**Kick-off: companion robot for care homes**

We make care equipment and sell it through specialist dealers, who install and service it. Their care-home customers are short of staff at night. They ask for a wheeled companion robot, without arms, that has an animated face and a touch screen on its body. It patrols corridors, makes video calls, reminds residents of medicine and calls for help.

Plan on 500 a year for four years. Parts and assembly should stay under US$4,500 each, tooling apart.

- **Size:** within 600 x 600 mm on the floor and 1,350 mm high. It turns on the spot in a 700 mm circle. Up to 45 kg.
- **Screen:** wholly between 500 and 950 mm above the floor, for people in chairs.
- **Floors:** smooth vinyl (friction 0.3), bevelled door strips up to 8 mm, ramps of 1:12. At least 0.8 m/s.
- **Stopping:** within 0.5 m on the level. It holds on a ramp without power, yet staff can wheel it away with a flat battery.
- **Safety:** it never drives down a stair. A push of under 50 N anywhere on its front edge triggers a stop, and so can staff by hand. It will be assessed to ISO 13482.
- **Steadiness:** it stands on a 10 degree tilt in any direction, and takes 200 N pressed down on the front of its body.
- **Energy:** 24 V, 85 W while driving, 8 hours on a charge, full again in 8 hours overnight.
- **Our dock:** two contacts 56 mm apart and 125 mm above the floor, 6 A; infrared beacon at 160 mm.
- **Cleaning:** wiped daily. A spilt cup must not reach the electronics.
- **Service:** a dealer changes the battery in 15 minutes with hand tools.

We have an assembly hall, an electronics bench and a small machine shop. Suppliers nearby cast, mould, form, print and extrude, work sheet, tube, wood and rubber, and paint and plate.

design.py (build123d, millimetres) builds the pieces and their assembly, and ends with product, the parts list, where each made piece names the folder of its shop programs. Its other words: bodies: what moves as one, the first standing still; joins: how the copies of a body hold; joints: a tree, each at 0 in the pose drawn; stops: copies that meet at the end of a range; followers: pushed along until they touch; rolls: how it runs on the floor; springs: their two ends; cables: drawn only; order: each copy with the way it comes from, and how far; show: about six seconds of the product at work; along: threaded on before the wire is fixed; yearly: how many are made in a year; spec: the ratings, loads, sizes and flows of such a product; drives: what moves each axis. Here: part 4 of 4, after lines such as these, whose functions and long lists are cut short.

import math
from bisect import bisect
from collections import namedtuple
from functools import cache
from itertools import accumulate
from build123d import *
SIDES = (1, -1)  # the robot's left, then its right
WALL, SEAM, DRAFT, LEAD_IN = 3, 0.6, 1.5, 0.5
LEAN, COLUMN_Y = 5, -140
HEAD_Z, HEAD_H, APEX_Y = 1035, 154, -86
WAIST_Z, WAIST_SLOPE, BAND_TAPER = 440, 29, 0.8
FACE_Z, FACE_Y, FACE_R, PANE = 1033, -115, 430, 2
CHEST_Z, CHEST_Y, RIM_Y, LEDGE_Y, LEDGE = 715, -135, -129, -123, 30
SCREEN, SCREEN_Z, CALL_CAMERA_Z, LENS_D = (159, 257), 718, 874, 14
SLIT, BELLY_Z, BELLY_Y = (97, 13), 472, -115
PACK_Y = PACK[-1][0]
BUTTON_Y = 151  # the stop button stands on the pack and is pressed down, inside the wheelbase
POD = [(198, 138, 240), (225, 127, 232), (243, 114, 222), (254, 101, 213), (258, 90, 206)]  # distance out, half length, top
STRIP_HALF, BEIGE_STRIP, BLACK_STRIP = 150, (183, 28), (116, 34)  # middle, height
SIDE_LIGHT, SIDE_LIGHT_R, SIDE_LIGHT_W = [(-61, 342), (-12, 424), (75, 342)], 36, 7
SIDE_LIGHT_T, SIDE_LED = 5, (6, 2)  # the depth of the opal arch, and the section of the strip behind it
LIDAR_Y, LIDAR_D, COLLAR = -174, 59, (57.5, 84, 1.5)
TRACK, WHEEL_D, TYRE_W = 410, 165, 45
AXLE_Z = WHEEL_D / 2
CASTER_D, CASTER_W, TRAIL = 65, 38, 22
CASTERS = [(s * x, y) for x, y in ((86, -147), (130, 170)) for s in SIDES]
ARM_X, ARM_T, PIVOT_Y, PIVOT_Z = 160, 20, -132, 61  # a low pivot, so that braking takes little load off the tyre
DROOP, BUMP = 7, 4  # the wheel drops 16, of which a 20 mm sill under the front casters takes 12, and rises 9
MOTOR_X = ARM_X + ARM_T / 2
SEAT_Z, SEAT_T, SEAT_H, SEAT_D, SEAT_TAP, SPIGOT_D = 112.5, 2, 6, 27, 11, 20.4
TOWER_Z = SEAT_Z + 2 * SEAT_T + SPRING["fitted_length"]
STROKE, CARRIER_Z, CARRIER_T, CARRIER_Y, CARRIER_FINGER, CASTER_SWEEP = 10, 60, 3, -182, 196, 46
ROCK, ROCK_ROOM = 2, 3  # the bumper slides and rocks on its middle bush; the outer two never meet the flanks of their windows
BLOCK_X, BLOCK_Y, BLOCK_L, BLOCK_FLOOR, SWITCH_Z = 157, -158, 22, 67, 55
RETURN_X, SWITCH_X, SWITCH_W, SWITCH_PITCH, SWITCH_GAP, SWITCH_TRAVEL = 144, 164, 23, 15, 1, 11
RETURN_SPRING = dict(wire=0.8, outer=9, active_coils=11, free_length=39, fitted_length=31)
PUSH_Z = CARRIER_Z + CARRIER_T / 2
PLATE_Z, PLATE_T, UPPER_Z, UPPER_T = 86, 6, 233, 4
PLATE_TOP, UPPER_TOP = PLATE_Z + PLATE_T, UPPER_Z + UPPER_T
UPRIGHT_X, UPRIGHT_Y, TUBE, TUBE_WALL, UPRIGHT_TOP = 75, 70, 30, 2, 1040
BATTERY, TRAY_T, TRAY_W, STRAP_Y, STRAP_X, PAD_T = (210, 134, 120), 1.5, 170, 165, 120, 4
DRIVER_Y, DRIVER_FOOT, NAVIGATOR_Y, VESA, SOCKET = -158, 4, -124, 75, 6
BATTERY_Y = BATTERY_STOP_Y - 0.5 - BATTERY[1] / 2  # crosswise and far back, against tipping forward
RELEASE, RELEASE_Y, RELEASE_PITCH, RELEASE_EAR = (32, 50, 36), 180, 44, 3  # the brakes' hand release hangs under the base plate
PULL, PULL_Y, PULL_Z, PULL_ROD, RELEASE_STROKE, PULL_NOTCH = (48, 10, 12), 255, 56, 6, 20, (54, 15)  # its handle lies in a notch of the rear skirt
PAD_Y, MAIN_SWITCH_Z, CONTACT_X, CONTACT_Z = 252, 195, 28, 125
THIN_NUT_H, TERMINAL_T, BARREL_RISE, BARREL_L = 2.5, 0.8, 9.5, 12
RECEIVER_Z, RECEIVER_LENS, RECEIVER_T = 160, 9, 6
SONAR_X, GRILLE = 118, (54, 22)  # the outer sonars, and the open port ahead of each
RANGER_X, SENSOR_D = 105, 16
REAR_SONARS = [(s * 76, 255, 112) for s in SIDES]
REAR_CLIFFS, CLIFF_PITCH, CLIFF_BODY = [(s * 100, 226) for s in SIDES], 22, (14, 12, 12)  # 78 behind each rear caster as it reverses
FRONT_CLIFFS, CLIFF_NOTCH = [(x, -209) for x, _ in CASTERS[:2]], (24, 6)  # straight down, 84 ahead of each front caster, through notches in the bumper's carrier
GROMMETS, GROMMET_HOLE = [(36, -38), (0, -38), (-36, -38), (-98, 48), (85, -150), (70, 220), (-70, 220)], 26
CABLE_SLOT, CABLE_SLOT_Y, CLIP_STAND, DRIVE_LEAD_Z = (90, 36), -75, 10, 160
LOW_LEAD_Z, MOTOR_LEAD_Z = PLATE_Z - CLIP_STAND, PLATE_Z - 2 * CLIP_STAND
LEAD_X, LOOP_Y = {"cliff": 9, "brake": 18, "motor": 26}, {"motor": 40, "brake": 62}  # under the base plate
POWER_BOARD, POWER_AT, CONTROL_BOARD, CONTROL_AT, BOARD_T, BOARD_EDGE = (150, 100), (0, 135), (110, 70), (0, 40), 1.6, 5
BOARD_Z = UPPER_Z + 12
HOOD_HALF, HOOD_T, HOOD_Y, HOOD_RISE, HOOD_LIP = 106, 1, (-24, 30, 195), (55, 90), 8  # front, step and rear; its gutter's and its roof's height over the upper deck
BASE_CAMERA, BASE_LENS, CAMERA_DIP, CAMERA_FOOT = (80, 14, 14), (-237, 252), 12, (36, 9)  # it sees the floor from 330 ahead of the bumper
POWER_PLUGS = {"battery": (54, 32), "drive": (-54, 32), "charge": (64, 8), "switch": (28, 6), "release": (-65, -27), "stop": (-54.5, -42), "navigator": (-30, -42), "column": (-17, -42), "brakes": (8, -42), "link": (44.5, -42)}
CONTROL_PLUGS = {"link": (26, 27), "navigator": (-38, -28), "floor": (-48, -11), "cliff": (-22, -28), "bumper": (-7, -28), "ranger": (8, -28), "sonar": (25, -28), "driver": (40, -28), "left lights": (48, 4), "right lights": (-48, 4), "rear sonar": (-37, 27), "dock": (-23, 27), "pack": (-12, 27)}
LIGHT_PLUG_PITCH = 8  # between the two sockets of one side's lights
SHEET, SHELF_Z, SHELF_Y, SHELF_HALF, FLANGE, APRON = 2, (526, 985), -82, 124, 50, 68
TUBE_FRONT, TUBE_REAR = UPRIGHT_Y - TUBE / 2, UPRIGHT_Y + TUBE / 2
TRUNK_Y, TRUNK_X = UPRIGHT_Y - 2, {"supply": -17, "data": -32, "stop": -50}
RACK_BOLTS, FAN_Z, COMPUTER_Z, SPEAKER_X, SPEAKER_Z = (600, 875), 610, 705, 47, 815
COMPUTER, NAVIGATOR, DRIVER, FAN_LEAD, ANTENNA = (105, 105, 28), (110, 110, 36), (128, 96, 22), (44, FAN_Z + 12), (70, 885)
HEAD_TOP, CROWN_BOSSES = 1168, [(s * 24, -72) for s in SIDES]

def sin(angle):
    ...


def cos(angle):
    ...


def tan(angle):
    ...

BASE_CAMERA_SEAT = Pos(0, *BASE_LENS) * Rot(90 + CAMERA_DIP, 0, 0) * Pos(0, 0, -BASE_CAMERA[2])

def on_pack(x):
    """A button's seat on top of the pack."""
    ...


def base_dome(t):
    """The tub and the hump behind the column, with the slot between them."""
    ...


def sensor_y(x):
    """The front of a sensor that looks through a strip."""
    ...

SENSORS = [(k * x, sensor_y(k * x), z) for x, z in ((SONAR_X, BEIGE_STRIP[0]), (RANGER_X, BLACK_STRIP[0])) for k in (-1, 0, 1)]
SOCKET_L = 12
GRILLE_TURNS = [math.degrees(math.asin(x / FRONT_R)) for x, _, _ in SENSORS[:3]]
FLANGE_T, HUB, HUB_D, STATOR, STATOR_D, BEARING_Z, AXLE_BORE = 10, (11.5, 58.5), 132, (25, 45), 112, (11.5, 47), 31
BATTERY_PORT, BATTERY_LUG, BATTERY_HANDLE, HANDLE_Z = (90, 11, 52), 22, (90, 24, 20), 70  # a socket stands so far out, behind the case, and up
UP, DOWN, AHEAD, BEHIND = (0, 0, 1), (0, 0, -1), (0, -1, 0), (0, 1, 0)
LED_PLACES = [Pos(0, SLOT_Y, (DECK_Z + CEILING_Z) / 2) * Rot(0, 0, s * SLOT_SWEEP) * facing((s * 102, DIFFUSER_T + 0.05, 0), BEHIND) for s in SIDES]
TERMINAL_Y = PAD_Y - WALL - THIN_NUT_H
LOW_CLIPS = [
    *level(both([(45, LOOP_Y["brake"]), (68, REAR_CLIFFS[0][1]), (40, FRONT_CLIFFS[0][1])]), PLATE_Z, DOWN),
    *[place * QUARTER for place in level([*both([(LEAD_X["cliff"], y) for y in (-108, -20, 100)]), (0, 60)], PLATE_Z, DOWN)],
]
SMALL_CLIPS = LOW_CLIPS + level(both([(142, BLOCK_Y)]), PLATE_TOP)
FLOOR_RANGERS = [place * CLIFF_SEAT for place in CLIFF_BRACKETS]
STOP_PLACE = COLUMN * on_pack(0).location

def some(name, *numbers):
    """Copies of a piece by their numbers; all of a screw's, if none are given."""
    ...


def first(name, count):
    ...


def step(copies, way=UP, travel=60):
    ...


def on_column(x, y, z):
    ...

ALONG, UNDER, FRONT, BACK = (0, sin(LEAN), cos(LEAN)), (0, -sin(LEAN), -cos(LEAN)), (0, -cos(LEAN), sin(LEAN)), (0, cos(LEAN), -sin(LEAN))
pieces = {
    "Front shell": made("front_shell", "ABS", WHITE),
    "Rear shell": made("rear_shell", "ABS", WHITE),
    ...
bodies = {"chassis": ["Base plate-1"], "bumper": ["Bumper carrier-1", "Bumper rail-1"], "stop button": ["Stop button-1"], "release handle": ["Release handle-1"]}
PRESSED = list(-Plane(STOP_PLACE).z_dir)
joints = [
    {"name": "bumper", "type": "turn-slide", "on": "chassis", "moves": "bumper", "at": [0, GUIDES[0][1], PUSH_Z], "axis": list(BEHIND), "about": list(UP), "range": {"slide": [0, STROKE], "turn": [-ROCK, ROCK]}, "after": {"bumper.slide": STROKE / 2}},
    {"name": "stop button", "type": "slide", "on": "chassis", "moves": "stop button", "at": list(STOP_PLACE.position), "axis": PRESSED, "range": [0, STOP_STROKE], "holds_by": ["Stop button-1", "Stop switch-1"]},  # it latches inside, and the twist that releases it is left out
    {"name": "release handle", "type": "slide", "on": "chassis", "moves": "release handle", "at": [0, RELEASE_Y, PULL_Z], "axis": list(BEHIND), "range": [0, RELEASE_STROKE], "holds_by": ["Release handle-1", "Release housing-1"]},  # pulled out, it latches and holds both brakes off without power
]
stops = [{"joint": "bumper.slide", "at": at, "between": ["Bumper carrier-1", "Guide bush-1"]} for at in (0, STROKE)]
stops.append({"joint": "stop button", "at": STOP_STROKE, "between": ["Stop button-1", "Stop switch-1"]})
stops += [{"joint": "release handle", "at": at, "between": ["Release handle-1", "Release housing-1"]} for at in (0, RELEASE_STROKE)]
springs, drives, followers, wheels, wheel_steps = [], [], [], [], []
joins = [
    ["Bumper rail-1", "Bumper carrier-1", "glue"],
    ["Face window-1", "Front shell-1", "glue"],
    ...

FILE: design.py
for k, (s, side) in enumerate(zip(SIDES, ("left", "right")), 1):
    pair, out, inward = (2 * k - 1, 2 * k), (s, 0, 0), (-s, 0, 0)
    arm, wheel, switch = f"{side} arm", f"{side} wheel", f"{side} switch"
    motor_screws = some("Motor screw, thread lock", *range(4 * k - 3, 4 * k + 1))
    fixed = [f"Hub motor stator-{k}", f"Hub brake magnet-{k}", *some("Hub bearing inner ring", *pair)]
    bodies[wheel] = [f"Hub motor rotor-{k}", f"Hub brake lining-{k}", f"Tyre-{k}", *some("Hub bearing outer ring", *pair)]
    bodies[arm] = [f"Swing arm-{k}", *some("Pivot bush", *pair), f"Spring seat-{pair[0]}", f"Seat screw, thread lock-{pair[0]}", *fixed, *motor_screws]
    bodies[switch] = [f"Switch plunger-{k}"]
    joints += [
        {"name": arm, "type": "hinge", "on": "chassis", "moves": arm, "at": [s * ARM_X, PIVOT_Y, PIVOT_Z], "axis": [1, 0, 0], "range": [-DROOP, BUMP]},
        {"name": wheel, "type": "hinge", "on": arm, "moves": wheel, "at": [s * TRACK / 2, 0, AXLE_Z], "axis": [1, 0, 0]},
        {"name": switch, "type": "slide", "on": "chassis", "moves": switch, "at": [s * SWITCH_X, BLOCK_Y, PUSH_Z], "axis": list(BEHIND), "range": [0, SWITCH_TRAVEL]},
    ]
    stops += [{"joint": arm, "at": at, "between": [f"Swing arm-{k}", f"Rubber buffer-{n}"]} for at, n in ((-DROOP, k), (BUMP, k + 2))]
    followers.append({"joint": switch, "between": [f"Switch plunger-{k}", "Bumper carrier-1"], "toward": -1})  # at rest the plunger stands on its own stop, SWITCH_GAP clear of the carrier
    springs += [
        {"copy": f"Wheel spring-{k}", "from": [arm, [s * ARM_X, 0, SEAT_Z + SEAT_T]], "to": ["chassis", [s * ARM_X, 0, TOWER_Z - SEAT_T]]},
        {"copy": f"Bumper spring-{k}", "from": ["bumper", [s * RETURN_X, CARRIER_Y, PUSH_Z]], "to": ["chassis", [s * RETURN_X, CARRIER_Y + RETURN_SPRING["fitted_length"], PUSH_Z]]},
    ]
    drives.append({"joint": wheel, "by": [f"Hub motor stator-{k}", f"Hub motor rotor-{k}"], "rated": 5, "peak": 12, "speed": 1080, "brake": True})  # the controller keeps to 0.85 m/s ahead and 0.3 m/s astern, and to 0.2 m/s until the casters have swung round
    wheels.append([wheel, f"Tyre-{k}"])
    wheel_steps += [
        {"group": f"{side} drive", "steps": [
            {"put": [f"Swing arm-{k}"]},
            step(f"Pivot bush-{pair[0]}", (1, 0, 0), 20), step(f"Pivot bush-{pair[1]}", (-1, 0, 0), 20),
            step(f"Spring seat-{pair[0]}"), step(f"Seat screw, thread lock-{pair[0]}"),
            step(fixed + bodies[wheel], out, 40), step(motor_screws, inward),
            step(f"Pivot clevis-{k}"), step(some("Clevis dowel", *pair), UP, 20), step(f"Pivot pin-{k}", out), step(f"Pin clip-{k}", UP, 40),
        ]},
        {"put": [f"@{side} drive"], "path": [[0, 0, -PLATE_T], [s * 120, 0, 0]]}, step(some("Clevis screw, thread lock", *pair)),
        step(f"Wheel spring-{k}"),
        {"group": f"{side} tower", "steps": [{"put": [f"Spring tower-{k}"]}, step(f"Spring seat-{pair[1]}", DOWN, 20), step(f"Seat screw, thread lock-{pair[1]}", DOWN, 20), step(f"Rubber buffer-{k + 2}", DOWN, 20)]},
        step(f"@{side} tower", UP, 100), step(some("Tower screw, thread lock", *pair)),
    ]

caster_steps = []
for k, (x, y) in enumerate(CASTERS, 1):
    fork, roller = f"caster swivel {k}", f"caster wheel {k}"
    bodies[fork], bodies[roller] = [f"Caster fork-{k}"], [f"Caster wheel-{k}"]
    joints += [
        {"name": fork, "type": "hinge", "on": "chassis", "moves": fork, "at": [x, y, PLATE_Z - 10], "axis": list(UP)},
        {"name": roller, "type": "hinge", "on": fork, "moves": roller, "at": [x, y + TRAIL, CASTER_D / 2], "axis": [1, 0, 0]},
    ]
    wheels.append([roller, f"Caster wheel-{k}"])
    caster_steps.append(step([f"Caster plate-{k}", f"Caster fork-{k}", f"Caster wheel-{k}"], DOWN))

# Each lead is laid and plugged as its unit goes in, and is no step of its own
order = [
    {"put": ["Base plate-1"]},
    step("Edge grommet-1"), step(first("Cliff sensor", 4), DOWN), step(first("Cliff sensor screw", 8), DOWN),
    *caster_steps, step(some("Caster screw, thread lock"), DOWN, 90),
    step(first("Motor cable clip", 2) + first("Small cable clip", len(LOW_CLIPS)), DOWN), step(first("Small cable clip", len(SMALL_CLIPS))[len(LOW_CLIPS):]),
    *[item for k, place in enumerate(FLOOR_RANGERS, 1) for item in (
        {"group": f"cliff {k}", "steps": [{"put": [f"Cliff bracket-{k}"]}, step(f"Floor ranger-{k}", Plane(place).z_dir), step(some("Cliff sensor screw", 2 * k + 7, 2 * k + 8), Plane(place).z_dir)]},
        step(f"@cliff {k}"), step(some("Cliff bracket screw", 2 * k - 1, 2 * k)),
    )],
    step(first("Rubber buffer", 2)), *wheel_steps,
    step("Motor driver-1"), step(some("Driver screw")),
    {"group": "strap", "steps": [{"put": ["Battery strap-1"]}, step("Battery pad-1", DOWN, 110)]},
    step("Battery tray-1"), step("@strap"), step(some("Strap screw")),
    step(first("Post", 4)), step(first("Post screw, thread lock", 4), DOWN),
    *[item for k, s in enumerate(SIDES, 1) for item in (
        {"group": f"upright {k}", "steps": [
            {"put": [f"Upright-{k}"]},
            *[step(some("Rivet nut", row + 2 * k - 1, row + 2 * k), way, 20) for row, way in ((0, (s, 0, 0)), (4, FRONT), (8, BACK), (12, (s, 0, 0)), (16, (s, 0, 0)))],
            step(some("Frame angle", 2 * k - 1, 2 * k), (s, 0, 0)), step(some("Angle bolt, thread lock", 2 * k - 1, 2 * k), (s, 0, 0)),
        ]},
        step(f"@upright {k}", ALONG, 160),
    )],
    step(first("Angle screw", 4), DOWN), step(first("Angle nut", 4), UP, 20), step("Large cable clip-1", (-1, 0, 0), 20),
    {"group": "lidar", "steps": [{"put": ["Lidar plate-1"]}, step("Lidar-1"), step(first("Lidar screw", 4), DOWN)]},
    {"group": "base camera", "steps": [{"put": ["Camera bracket-1"]}, step("Base depth camera-1", Plane(BASE_CAMERA_SEAT).z_dir), step(first("Sensor screw", 2), -Plane(BASE_CAMERA_SEAT).z_dir)]},
    {"group": "upper deck", "steps": [
        {"put": ["Upper deck-1"]}, step(first("Board standoff", 8), DOWN), step(first("Grommet", len(GROMMETS))),
        step("@lidar", DOWN, 90), step(some("Lidar screw", 5, 6, 7, 8), DOWN), step("@base camera", UP, 80), step(some("Sensor screw", 3, 4)),
        step("Navigation computer-1", DOWN), step(some("Navigator screw"), DOWN),
        step(["Power board-1", "Control board-1"]), step(some("Board screw")),
    ]},
    step("@upper deck", ALONG, 900), step(some("Post screw, thread lock", 5, 6, 7, 8) + some("Angle screw", 5, 6, 7, 8)), step(some("Angle nut", 5, 6, 7, 8), DOWN, 20),
    *[item for k, way in ((1, DOWN), (2, UP)) for item in (
        {"group": f"rear angle {k}", "steps": [{"put": [f"Rear angle-{k}"]}, step(some("Clinch nut", 2 * k + 5, 2 * k + 6), AHEAD, 20)]},
        step(f"@rear angle {k}", way), step(some("Rear angle screw", 2 * k - 1, 2 * k), way),
    )],
    step(["Release housing-1", "Release handle-1"], DOWN), step(some("Release screw"), DOWN),
    {"group": "base front", "steps": [
        {"put": ["Base front-1"]}, step(["Sonar strip-1", "Ranger window-1", "Camera window-1"], AHEAD), step(first("Sonar", 3) + first("Infrared ranger", 3), BEHIND),
        *[step(f"Sonar grille-{k}", (sin(turn), -cos(turn), 0), 20) for k, turn in enumerate(GRILLE_TURNS, 1)],
    ]},
    step("@base front", AHEAD, 100), step(some("Base front screw"), DOWN, 170),
    step(["Left switch block-1", "Right switch block-1"], DOWN),
    *[step([f"Bumper switch-{k}", f"Switch plunger-{k}"], DOWN) for k in (1, 2)], step(some("Switch screw"), DOWN),
    step(first("Bumper spring", 2), AHEAD, 30),
    {"group": "bumper", "steps": [{"put": ["Bumper carrier-1"]}, step("Bumper rail-1"), step(first("Guide bush", 3))]},
    {"put": ["@bumper"], "path": [[0, -10, 0], [0, 0, -90]]},
    step(first("Guide washer", 3), DOWN), step(some("Guide screw, thread lock"), DOWN),
    step(first("Deck spacer", 5)),
    {"group": "deck", "steps": [{"put": ["Deck-1"]}, step("Deck seal-1"), step("Slot light-1"), step(first("LED strip", 2))]},
    step("@deck", ALONG, 850), step("Lidar collar-1"), step(first("Slot spacer", 3)),
    step(first("Short hood spacer", 2) + first("Long hood spacer", 2)), step("Drip hood-1", ALONG, 120), step(some("Hood screw")),
    {"group": "band", "steps": [{"put": ["Waist band-1"]}, step("Band seal-1", BACK, 150), step("Waist seal-1", ALONG, 150)]},
    step("@band", ALONG, 800), step(some("Band screw")),
    *[{"group": f"{side} gusset {k}", "steps": [{"put": [f"{side} gusset-{k}"]}, step(some("Clinch nut", 4 * k + n, 4 * k + n + 1), BACK, 20)]} for k in (1, 2) for side, n in (("Left", 7), ("Right", 9))],
    {"group": "lower shelf", "steps": [
        {"put": ["Shelf-1"]}, step(some("Clinch nut", 1, 2), FRONT, 20), step("Belly depth camera-1", FRONT), step(some("Belly camera screw"), BACK, 20),
        step("@Left gusset 1", BACK, 180), step("@Right gusset 1", BACK, 180), step(first("Gusset screw, thread lock", 4), FRONT),
    ]},
    step("@lower shelf", ALONG, 600), step(first("Trunk cable clip", 3), BACK),
    {"group": "upper shelf", "steps": [
        {"put": ["Shelf-2"]}, step(some("Clinch nut", 3, 4), FRONT, 20), step(some("Clinch nut", 5, 6), BACK, 20),
        step("@Left gusset 2", BACK, 180), step("@Right gusset 2", BACK, 180), step(some("Gusset screw, thread lock", 5, 6, 7, 8), FRONT),
    ]},
    step("@upper shelf", FRONT), step(some("Shelf bolt, thread lock"), FRONT),
    *[step(some("Gusset bolt, thread lock", n, n + 1, n + 4, n + 5), (s, 0, 0)) for s, n in zip(SIDES, (1, 3))],
    {"group": "rack", "steps": [
        {"put": ["Rack plate-1"]}, step("Small grommet-1", BACK, 20), step("Display computer-1", FRONT), step(some("Computer screw"), BACK),
        step(["Fan-1", *first("Speaker", 2)], BACK), step(first("Speaker gasket", 2), BACK), step(some("Fan screw") + some("Speaker screw"), FRONT),
    ]},
    step("@rack", BACK, 100), step(some("Rack bolt, thread lock"), BACK),
    {"group": "crown", "steps": [{"put": ["Crown-1"]}, step("Crown seal-1", UNDER, 160)]},
    {"group": "head", "steps": [
        {"put": ["Head bracket-1"]}, step("Face display-1", FRONT), step(some("Display screw"), BACK),
        step("Microphone array-1", ALONG), step(first("Microphone gasket", 2), ALONG), step("@crown", ALONG, 160), step(some("Crown screw"), UNDER, 20),
    ]},
    step("@head", FRONT, 150), step(some("Head screw"), FRONT),
    {"group": "call camera", "steps": [{"put": ["Screen plate-1"]}, step("Call camera-1", FRONT), step(some("Call camera screw"), BACK)]},
    {"group": "chest", "steps": [{"put": ["Chest panel-1"]}, step("Screen gasket-1", BACK), step("Chest screen-1", BACK), step("@call camera", BACK), step(some("Screen screw"), BACK)]},
    {"group": "front", "steps": [
        {"put": ["Front shell-1"]}, step(["Face window-1", "Camera window-2"], FRONT), step(first("Long whisker", 2) + first("Short whisker", 2), FRONT, 90),
        step("@chest", FRONT), step(some("Panel screw"), BACK),
    ]},
    step("@front", FRONT, 200), step(some("Front shell screw"), BACK, 250),
    {"group": "back", "steps": [
        {"put": ["Rear shell-1"]}, step(first("Antenna", 2), FRONT),
        step(["Stop switch-1", "Stop button-1"], Plane(STOP_PLACE).z_dir), step("Stop switch nut-1", PRESSED),
    ]},

    step("@back", (0, cos(WAIST_SLOPE - LEAN), sin(WAIST_SLOPE - LEAN)), 280), step(some("Rear shell screw"), BACK, 100),
    *[item for s, side in zip(SIDES, ("Left", "Right")) for item in (
        {"group": f"{side} side", "steps": [{"put": [f"{side} cover-1"]}, step(f"{side} light-1", (-s, 0, 0)), step(f"{side} LED strip-1", (-s, 0, 0))]},
        step(f"@{side} side", (s, 0, 0), 200),
    )],
    step(some("Side cover screw"), DOWN, 200),
    step("Battery-1", BEHIND, 290), step("Rear angle-3", BEHIND, 100), step(some("Rear angle screw", 5, 6), UP, 200),
    {"group": "rear cover", "steps": [
        {"put": ["Rear cover-1"]}, step(["Main switch-1", *first("Charging contact", 2)], BEHIND), step(["Dock receiver-1", "Sonar-4", "Sonar-5"], AHEAD, 30),
        *[step(first(name, 2), AHEAD, 30) for name in ("Thin nut", "Ring terminal", "Contact nut")],
    ]},
    step("@rear cover", BEHIND, 280), step(some("Rear cover screw"), BEHIND),
]


def lead(d, finish, *way, start="chassis", bend=3.6):
    """A cable along straight legs, bent to a radius of so many diameters at each corner. Its first leg is fast to start."""
    way = [Vector(*point) for point in way]
    legs = [(b - a).normalized() for a, b in zip(way, way[1:])]
    points = [(way[0], legs[0])]
    for corner, before, after in zip(way[1:], legs, legs[1:]):
        reach = bend * d * tan(before.get_angle(after) / 2)
        points += [(corner - before * reach, before), (corner + after * reach, after)]
    points.append((way[-1], legs[-1]))
    return {"d": d, "finish": finish, "through": [[start if k < 2 else "chassis", [round(v, 2) for v in point], [round(v, 4) for v in leg]] for k, (point, leg) in enumerate(points)]}


PLUG_H = {"battery": 16, "drive": 16, "charge": 10, "switch": 10, "column": 10}  # the others stand 7 high


def plug(board_at, plugs, name, top, aside=(0, 0)):
    """From a board's socket straight up to a height."""
    x, y = (sum(v) for v in zip(board_at, plugs[name], aside))
    return (x, y, BOARD_Z + BOARD_T + PLUG_H.get(name, 7)), (x, y, top)


def power(name, top, aside=(0, 0)):
    return plug(POWER_AT, POWER_PLUGS, name, top, aside)


def control(name, top, aside=(0, 0)):
    return plug(CONTROL_AT, CONTROL_PLUGS, name, top, aside)


def down(grommet, aside, top, bottom):
    x, y = (sum(v) for v in zip(GROMMETS[grommet], aside))
    return (x, y, top), (x, y, bottom)


def in_column(*points):
    return [on_column(*point) for point in points]


def from_axle(s, kind, x=149):
    y, z = {"motor": (-2.2, 0), "brake": (2.4, -2.2), "release": (2.6, 1.2)}[kind]  # side by side in its bore
    return (s * (MOTOR_X + AXLE_BORE), y, AXLE_Z + z), (s * x, y, AXLE_Z + z)


def from_wheel(s, kind, z):
    """Out of the axle, down clear of the base plate's edge, and round a slack loop to the cable slot."""
    inside, mouth = from_axle(s, kind)
    return inside, mouth, (s * 122, 2 * mouth[1], MOTOR_LEAD_Z), (s * 80, LOOP_Y[kind], z), (s * LEAD_X[kind], LOOP_Y[kind], z)


def to_battery(s):
    """Down into one of the pack's two sockets."""
    x, y, z = s * BATTERY_PORT[0], BATTERY_Y + BATTERY[1] / 2 + BATTERY_PORT[1], PLATE_TOP + TRAY_T + BATTERY_PORT[2] + SOCKET
    return (x, y, z + 20), (x, y, z)


def looped(x, z):
    """From sensor to sensor along one row."""
    back = {at: sensor_y(at) + SOCKET_L + 6 for at in (0, x)}
    return [lead(3, SIGNAL, (s * (x - 3), back[x], z), (s * (x - 3), back[x] + 14, z), (s * (x - 22), back[x] + 14, z), (s * (x - 36), back[0] + 17, z), (s * 3, back[0] + 17, z), (s * 3, back[0], z)) for s in SIDES]


HEAVY, SUPPLY, SIGNAL, DATA = "orange rubber", "red rubber", "grey rubber", "blue rubber"
COMPUTER_FRONT, DRIVE_LEAD_X = TUBE_REAR - COMPUTER[2] - SOCKET, -UPRIGHT_X - TUBE / 2 - CLIP_STAND
COMPUTER_LOW, COMPUTER_TOP = COMPUTER_Z - COMPUTER[1] / 2 - SOCKET, COMPUTER_Z + COMPUTER[1] / 2 + SOCKET
NAVIGATOR_REAR, DRIVER_REAR, DRIVER_MID = NAVIGATOR_Y + NAVIGATOR[1] / 2 + SOCKET, DRIVER_Y + DRIVER[1] / 2 + SOCKET, PLATE_TOP + 13
ARCH_X = max(p.X for p, _ in base_dome(SIDE_LIGHT_T + SIDE_LED[1]).find_intersection_points(Axis((0, *SIDE_LIGHT[-1]), (1, 0, 0))))  # the back of the strip at its rear foot
REAR_SONAR, BUTTON_LEAD_Z = Vector(REAR_SONARS[0]) - (0, SOCKET_L + 6, 0), on_pack(0).origin.Z - 24
BARREL_Z, SWITCH_MID = CONTACT_Z + BARREL_RISE, (SWITCH_Z + BLOCK_FLOOR) / 2

# Harness
# Rails
#   Battery, 24 V, 30 A fuse: pack -> battery lead (2 x 4 mm2, XT60) -> power board. The dock's two contacts charge it at 6 A through a 10 A fuse and a diode, and their voltage is sensed.
#     It holds 864 Wh that can be used: 10.2 h of driving at 85 W (54 of electronics behind the converters, 12 of brakes, 4 of relays and driver, 15 of rolling).
#   Drive, 24 V, 10 A rated and 24 A peak: relays K1 and K2 in series -> drive lead (2 x 4 mm2, XT60) -> motor driver.
#     K1 closes first; the controller then precharges the rail through 15 ohm and a 0.5 A fuse, only with stop channel B shut, and the board ends this within 0.45 s.
#   Logic, 24 V, 5 A fuse: main switch -> both converters, and the hand release's break contact -> the stop button's two channels.
#   Brakes, 24 V, 0.5 A: stop channel A -> transistor -> a lead through each axle. Without power, the hand release lifts them by a Bowden cable through each axle.
#   12 V: converter U1 -> a 3 A fuse each -> navigation computer, display computer. The controller turns it off in standby and on a low battery.
#   5 V: converter U2 -> 2 A fuse -> link -> control board and lights; the sensors lie behind a further 0.5 A, and their rail is sensed.
# Stop: each break contact of the stop button feeds one relay's coil, so either cuts the drive rail, and the brakes close by their springs.
#   The controller reads both channels, the point between the relays and the drive rail, and so finds either relay welded at the next start.
#   A gate on the control board drops both relays and the brakes without the controller: at a touch of the bumper, a drop under a cliff sensor, a dead sensor rail or a lost heartbeat.
# Motors: each hub motor's three phases (1 mm2), encoder and Hall sensors -> one lead through its axle -> one channel of the driver.
# Control board: CAN to driver, navigation computer and the pack's BMS (charge, current, temperature); bumper switches, cliff sensors, floor rangers, front and rear sonars, rangers and dock receiver on their own plugs; one transistor dims all four lights, each on a two-pin plug of its own.
# Navigation computer: lidar (Ethernet and 12 V), both depth cameras (USB), display computer (Ethernet).
# Display computer: chest screen, face display, call camera, microphones, two speakers, two antennas, and the fan on its 12 V header.
# Leads to a cover are drawn without the loop that lets it be set aside, and the motors' at ride height
cables = [
    lead(7, HEAVY, *power("battery", 300), *down(5, (5, 2), 300, 215), *to_battery(1)),
    lead(7, HEAVY, *power("drive", 300), *down(3, (DRIVE_LEAD_X - GROMMETS[3][0], 0), 300, DRIVE_LEAD_Z), (DRIVE_LEAD_X, -130, DRIVE_LEAD_Z), (DRIVE_LEAD_X, -175, DRIVER_MID), (-DRIVER[0] / 2 - SOCKET, -175, DRIVER_MID)),
    *[lead(2.5, finish, *power("charge", 285 + 2 * s, (s * 2, 0)), *down(5, (s - 4, 2 * s - 3), 285 + 2 * s, BARREL_Z), (s * CONTACT_X, GROMMETS[5][1] + 2 * s - 3, BARREL_Z), (s * CONTACT_X, TERMINAL_Y - BARREL_L, BARREL_Z)) for s, finish in zip(SIDES, (SUPPLY, "black rubber"))],
    lead(4, SUPPLY, *power("switch", 314), *down(5, (-3, 5), 314, MAIN_SWITCH_Z), (0, GROMMETS[5][1] - 6, MAIN_SWITCH_Z), (0, PAD_Y - 17.1, MAIN_SWITCH_Z)),
    lead(2.5, SIGNAL, *control("dock", 315), *down(6, (3, 0), 315, RECEIVER_Z), (0, GROMMETS[6][1], RECEIVER_Z), (0, PAD_Y - WALL - RECEIVER_T, RECEIVER_Z)),
    lead(3, DATA, *control("pack", 310), *down(6, (-4, -5), 310, 215), *to_battery(-1)),
    lead(3, SIGNAL, *control("rear sonar", 320), *down(6, (-4, 1), 320, REAR_SONAR.Z), (-REAR_SONAR.X - 3, REAR_SONAR.Y, REAR_SONAR.Z)),
    lead(3, SIGNAL, *[(s * (REAR_SONAR.X - 3), REAR_SONAR.Y - ahead, REAR_SONAR.Z - 4) for s, ahead in ((-1, 0), (-1, 12), (1, 12), (1, 0))]),
    lead(1.5, SIGNAL, *power("link", 275), *control("link", 275)[::-1]),  # a flat cable of fourteen cores
    lead(4, SUPPLY, *power("navigator", 282), *down(2, (3, 5), 282, 200), (-33, NAVIGATOR_REAR, 200)),
    lead(4, SUPPLY, *power("column", 282), *in_column(*[(TRUNK_X["supply"], TRUNK_Y, z) for z in (290, COMPUTER_LOW)])),
    lead(4.5, "yellow rubber", *power("stop", 286), *in_column(*[(TRUNK_X["stop"], y, z) for y, z in ((TRUNK_Y, 292), (TRUNK_Y, 590), (30, 640), (30, BUTTON_LEAD_Z))], (0, 30, BUTTON_LEAD_Z), (0, BUTTON_Y - 11.5, BUTTON_LEAD_Z))),
    lead(2, "yellow rubber", *power("release", 280), *down(3, (6, 0), 280, 125), *[(0, y, z) for y, z in ((-20, 102), (CABLE_SLOT_Y + 10, 102), (CABLE_SLOT_Y + 10, LOW_LEAD_Z), (RELEASE_Y - RELEASE[1] / 2, LOW_LEAD_Z))]),
    *[item for s, side in zip(SIDES, ("left", "right")) for item in (
        lead(6, "black rubber", *from_wheel(s, "motor", MOTOR_LEAD_Z), *[(s * LEAD_X["motor"], y, z) for y, z in ((CABLE_SLOT_Y + 20, MOTOR_LEAD_Z), (CABLE_SLOT_Y - 10, DRIVER_MID), (DRIVER_REAR, DRIVER_MID))], start=f"{side} arm"),
        lead(2, SUPPLY, *from_wheel(s, "brake", LOW_LEAD_Z), *[(s * LEAD_X["brake"], CABLE_SLOT_Y + 7, z) for z in (LOW_LEAD_Z, 105)], *down(1, (s * 6.3, -5), 135, 279), *power("brakes", 279, (s * 2.5, 0))[::-1], start=f"{side} arm"),
        lead(3, "black plastic", *from_axle(s, "release", 137), (s * 108, 38, PULL_Z + 4), (s * 70, 100, PULL_Z), *[(s * 9, y, PULL_Z) for y in (118, RELEASE_Y - RELEASE[1] / 2)], start=f"{side} arm", bend=10),  # Bowden cable
    )],
    lead(3.5, DATA, *control("driver", 272), *down(0, (5, 2), 272, DRIVER_MID), (41, DRIVER_REAR, DRIVER_MID)),
    lead(3.5, DATA, *control("navigator", 272), *down(2, (-5, 3), 272, 203), (-41, NAVIGATOR_REAR, 203)),
    lead(3, SIGNAL, *control("sonar", 272), *down(0, (-1, 5), 272, BEIGE_STRIP[0]), (38, -90, BEIGE_STRIP[0]), *[(SONAR_X + 3, y, BEIGE_STRIP[0]) for y in (-160, SENSORS[2][1] + SOCKET_L + 6)]),
    lead(3, SIGNAL, *control("ranger", 270), *down(0, (-5, -2), 270, 150), (31, -90, 150), (0, -222, 150), *[(0, y, BLACK_STRIP[0] + 5) for y in (-222, SENSORS[4][1] + SOCKET_L + 6)]),
    *looped(SONAR_X, BEIGE_STRIP[0]), *looped(RANGER_X, BLACK_STRIP[0]),
    *[lead(2, SIGNAL, *control("cliff", 264, (s * 1.5, 0)), *down(1, (s * 2, 0), 264, 140), *[(s * LEAD_X["cliff"], *spot) for spot in ((CABLE_SLOT_Y, 110), (CABLE_SLOT_Y, LOW_LEAD_Z), (115, LOW_LEAD_Z))], (s * 45, 150, LOW_LEAD_Z), (s * 45, y, LOW_LEAD_Z), (x - s * CLIFF_BODY[0] / 2, y, LOW_LEAD_Z)) for s, (x, y) in zip(SIDES, REAR_CLIFFS)],
    *[lead(2, SIGNAL, *control("cliff", 266, (s * 4.5, 0)), *down(1, (s * 2, -3), 266, 146), *[(s * LEAD_X["cliff"], *spot) for spot in ((CABLE_SLOT_Y - 10, 110), (CABLE_SLOT_Y - 10, LOW_LEAD_Z), (y, LOW_LEAD_Z))], (x - s * CLIFF_BODY[0] / 2, y, LOW_LEAD_Z)) for s, (x, y) in zip(SIDES, FRONT_CLIFFS)],
    *[lead(2, SIGNAL, *control("floor", 276, (0, s * 1.5)), *down(1, (s * 2, -6), 276, 177), (s * 20, -95, 177), *[(place * Pos(0, 0, z)).position for z in (-35, 0)]) for s, place in zip(SIDES, FLOOR_RANGERS)],
    *[lead(2, SIGNAL, *control("bumper", 272, (s * 2, 0)), *down(1, (s * 7.5, 1), 272, 170), (s * 55, -105, 170), *[(s * x, BLOCK_Y, z) for x, z in ((124, PLATE_TOP + CLIP_STAND), (186, PLATE_TOP + CLIP_STAND), (186, SWITCH_MID), (SWITCH_X + SWITCH_W / 2, SWITCH_MID))]) for s in SIDES],
    *[lead(2, SUPPLY, *control(f"{side} lights", 272, (0, -LIGHT_PLUG_PITCH / 2)), *[(place * Pos(s * 63, 0, z)).position for z in (26, 2)]) for s, side, place in zip(SIDES, ("left", "right"), LED_PLACES)],
    *[lead(2, SUPPLY, *control(f"{side} lights", 312, (0, LIGHT_PLUG_PITCH / 2)), (s * (HOOD_HALF + 15), SIDE_LIGHT[-1][0], 312), *[(s * x, *SIDE_LIGHT[-1]) for x in (ARCH_X - 25, ARCH_X)]) for s, side in zip(SIDES, ("left", "right"))],
    lead(4, DATA, (25, LIDAR_Y, 250), (50, LIDAR_Y, 250), *down(4, (-3, -3), 250, 212), (NAVIGATOR[0] / 2 + SOCKET, GROMMETS[4][1] - 3, 212)),
    lead(3.5, "black rubber", *[(BASE_CAMERA_SEAT * Pos(x, 0, 4)).position for x in (BASE_CAMERA[0] / 2, 65)], *down(4, (4, 3), 254, 203), (NAVIGATOR[0] / 2 + SOCKET, GROMMETS[4][1] + 3, 203)),
    lead(4.5, DATA, (-32, NAVIGATOR_REAR, 213), *down(2, (4, -4), 213, 260), *in_column(*[(TRUNK_X["data"], TRUNK_Y, z) for z in (300, COMPUTER_LOW)])),
    lead(3.5, "black rubber", (-40, NAVIGATOR_REAR, 218), *down(2, (-4, -5), 218, 260), *in_column((-40, TRUNK_Y, 300), (-40, TRUNK_Y, 430), (-25, SHELF_Y - 13, 430), (-25, SHELF_Y - 13, BELLY_Z - 12))),
    lead(5, "black rubber", *in_column((0, COMPUTER_FRONT, SCREEN_Z), (0, 25, SCREEN_Z), (0, -30, SCREEN_Z - 35), (0, -90, SCREEN_Z), (0, LEDGE_Y, SCREEN_Z))),
    lead(3, "black rubber", *in_column((20, COMPUTER_FRONT, 745), (20, 10, 745), (0, -70, CALL_CAMERA_Z), (0, LEDGE_Y, CALL_CAMERA_Z))),
    lead(4, "black rubber", *in_column((-12, TRUNK_Y, COMPUTER_TOP), (-12, TRUNK_Y, 800), (-12, -10, 930), (-12, -10, FACE_Z), (-12, SHELF_Y - SHEET, FACE_Z))),
    lead(2, "black rubber", *in_column((12, TRUNK_Y, COMPUTER_TOP), (12, TRUNK_Y, 800), (12, -10, 930), (12, -10, 1080), (0, -50, 1140), (0, -50, HEAD_TOP + 1.6), (0, CROWN_BOSSES[0][1] + 7, HEAD_TOP + 1.6))),
    *[lead(2.5, SUPPLY, *in_column((s * SPEAKER_X, TRUNK_Y, COMPUTER_TOP), (s * SPEAKER_X, TRUNK_Y, SPEAKER_Z), (s * SPEAKER_X, TUBE_REAR + SHEET, SPEAKER_Z))) for s in SIDES],
    *[lead(1.2, "black rubber", *in_column((s * 35, TRUNK_Y, COMPUTER_TOP), (s * 35, TRUNK_Y, 897), (s * 50, 120, 897), (s * 50, 170, ANTENNA[1]), (s * 50, PACK_Y - WALL - 0.85, ANTENNA[1]))) for s in SIDES],
    lead(1.5, SUPPLY, *in_column((30, TUBE_REAR + 10, FAN_LEAD[1]), (FAN_LEAD[0], TUBE_REAR + 10, FAN_LEAD[1]), (FAN_LEAD[0], TRUNK_Y, FAN_LEAD[1]), (FAN_LEAD[0], TRUNK_Y, COMPUTER_LOW))),
]

product = {
    "name": "Wheeled companion service robot",
    "yearly": 500,
    "pieces": pieces,
    "bodies": bodies,
    "joins": joins,
    "joints": joints,
    "stops": stops,
    "followers": followers,
    "springs": springs,
    "drives": drives,
    "rolls": {"along": list(AHEAD), "wheels": wheels},
    "cables": cables,
    "order": order,
    "show": [
        {"light": True, "seconds": 0.5},
        {"move": {"roll": 700}, "seconds": 2},
        {"move": {"left arm": BUMP, "right arm": BUMP}, "seconds": 0.3},
        {"move": {"left arm": 0, "right arm": 0}, "seconds": 0.3},
        {"move": {"bumper.slide": STROKE / 2, "bumper.turn": ROCK}, "seconds": 0.3},
        {"move": {"bumper.slide": STROKE, "bumper.turn": 0}, "seconds": 0.3},
        {"move": {"roll": 600, "bumper.slide": 0, **{f"caster swivel {k}": 180 for k in range(1, 5)}}, "seconds": 0.8},
        {"move": {"roll": 0}, "seconds": 2.2},
    ],
    "spec": {
        "size": [2 * POD[-1][0], None, round(on_column(0, APEX_Y, HEAD_Z + HEAD_H)[2])],
        "grams": 39000,
        "volts": 24,
        "watts": 85,  # driving, with brakes, relays and the converters' loss; 70 standing ready
        "run_hours": 8,
    },
}
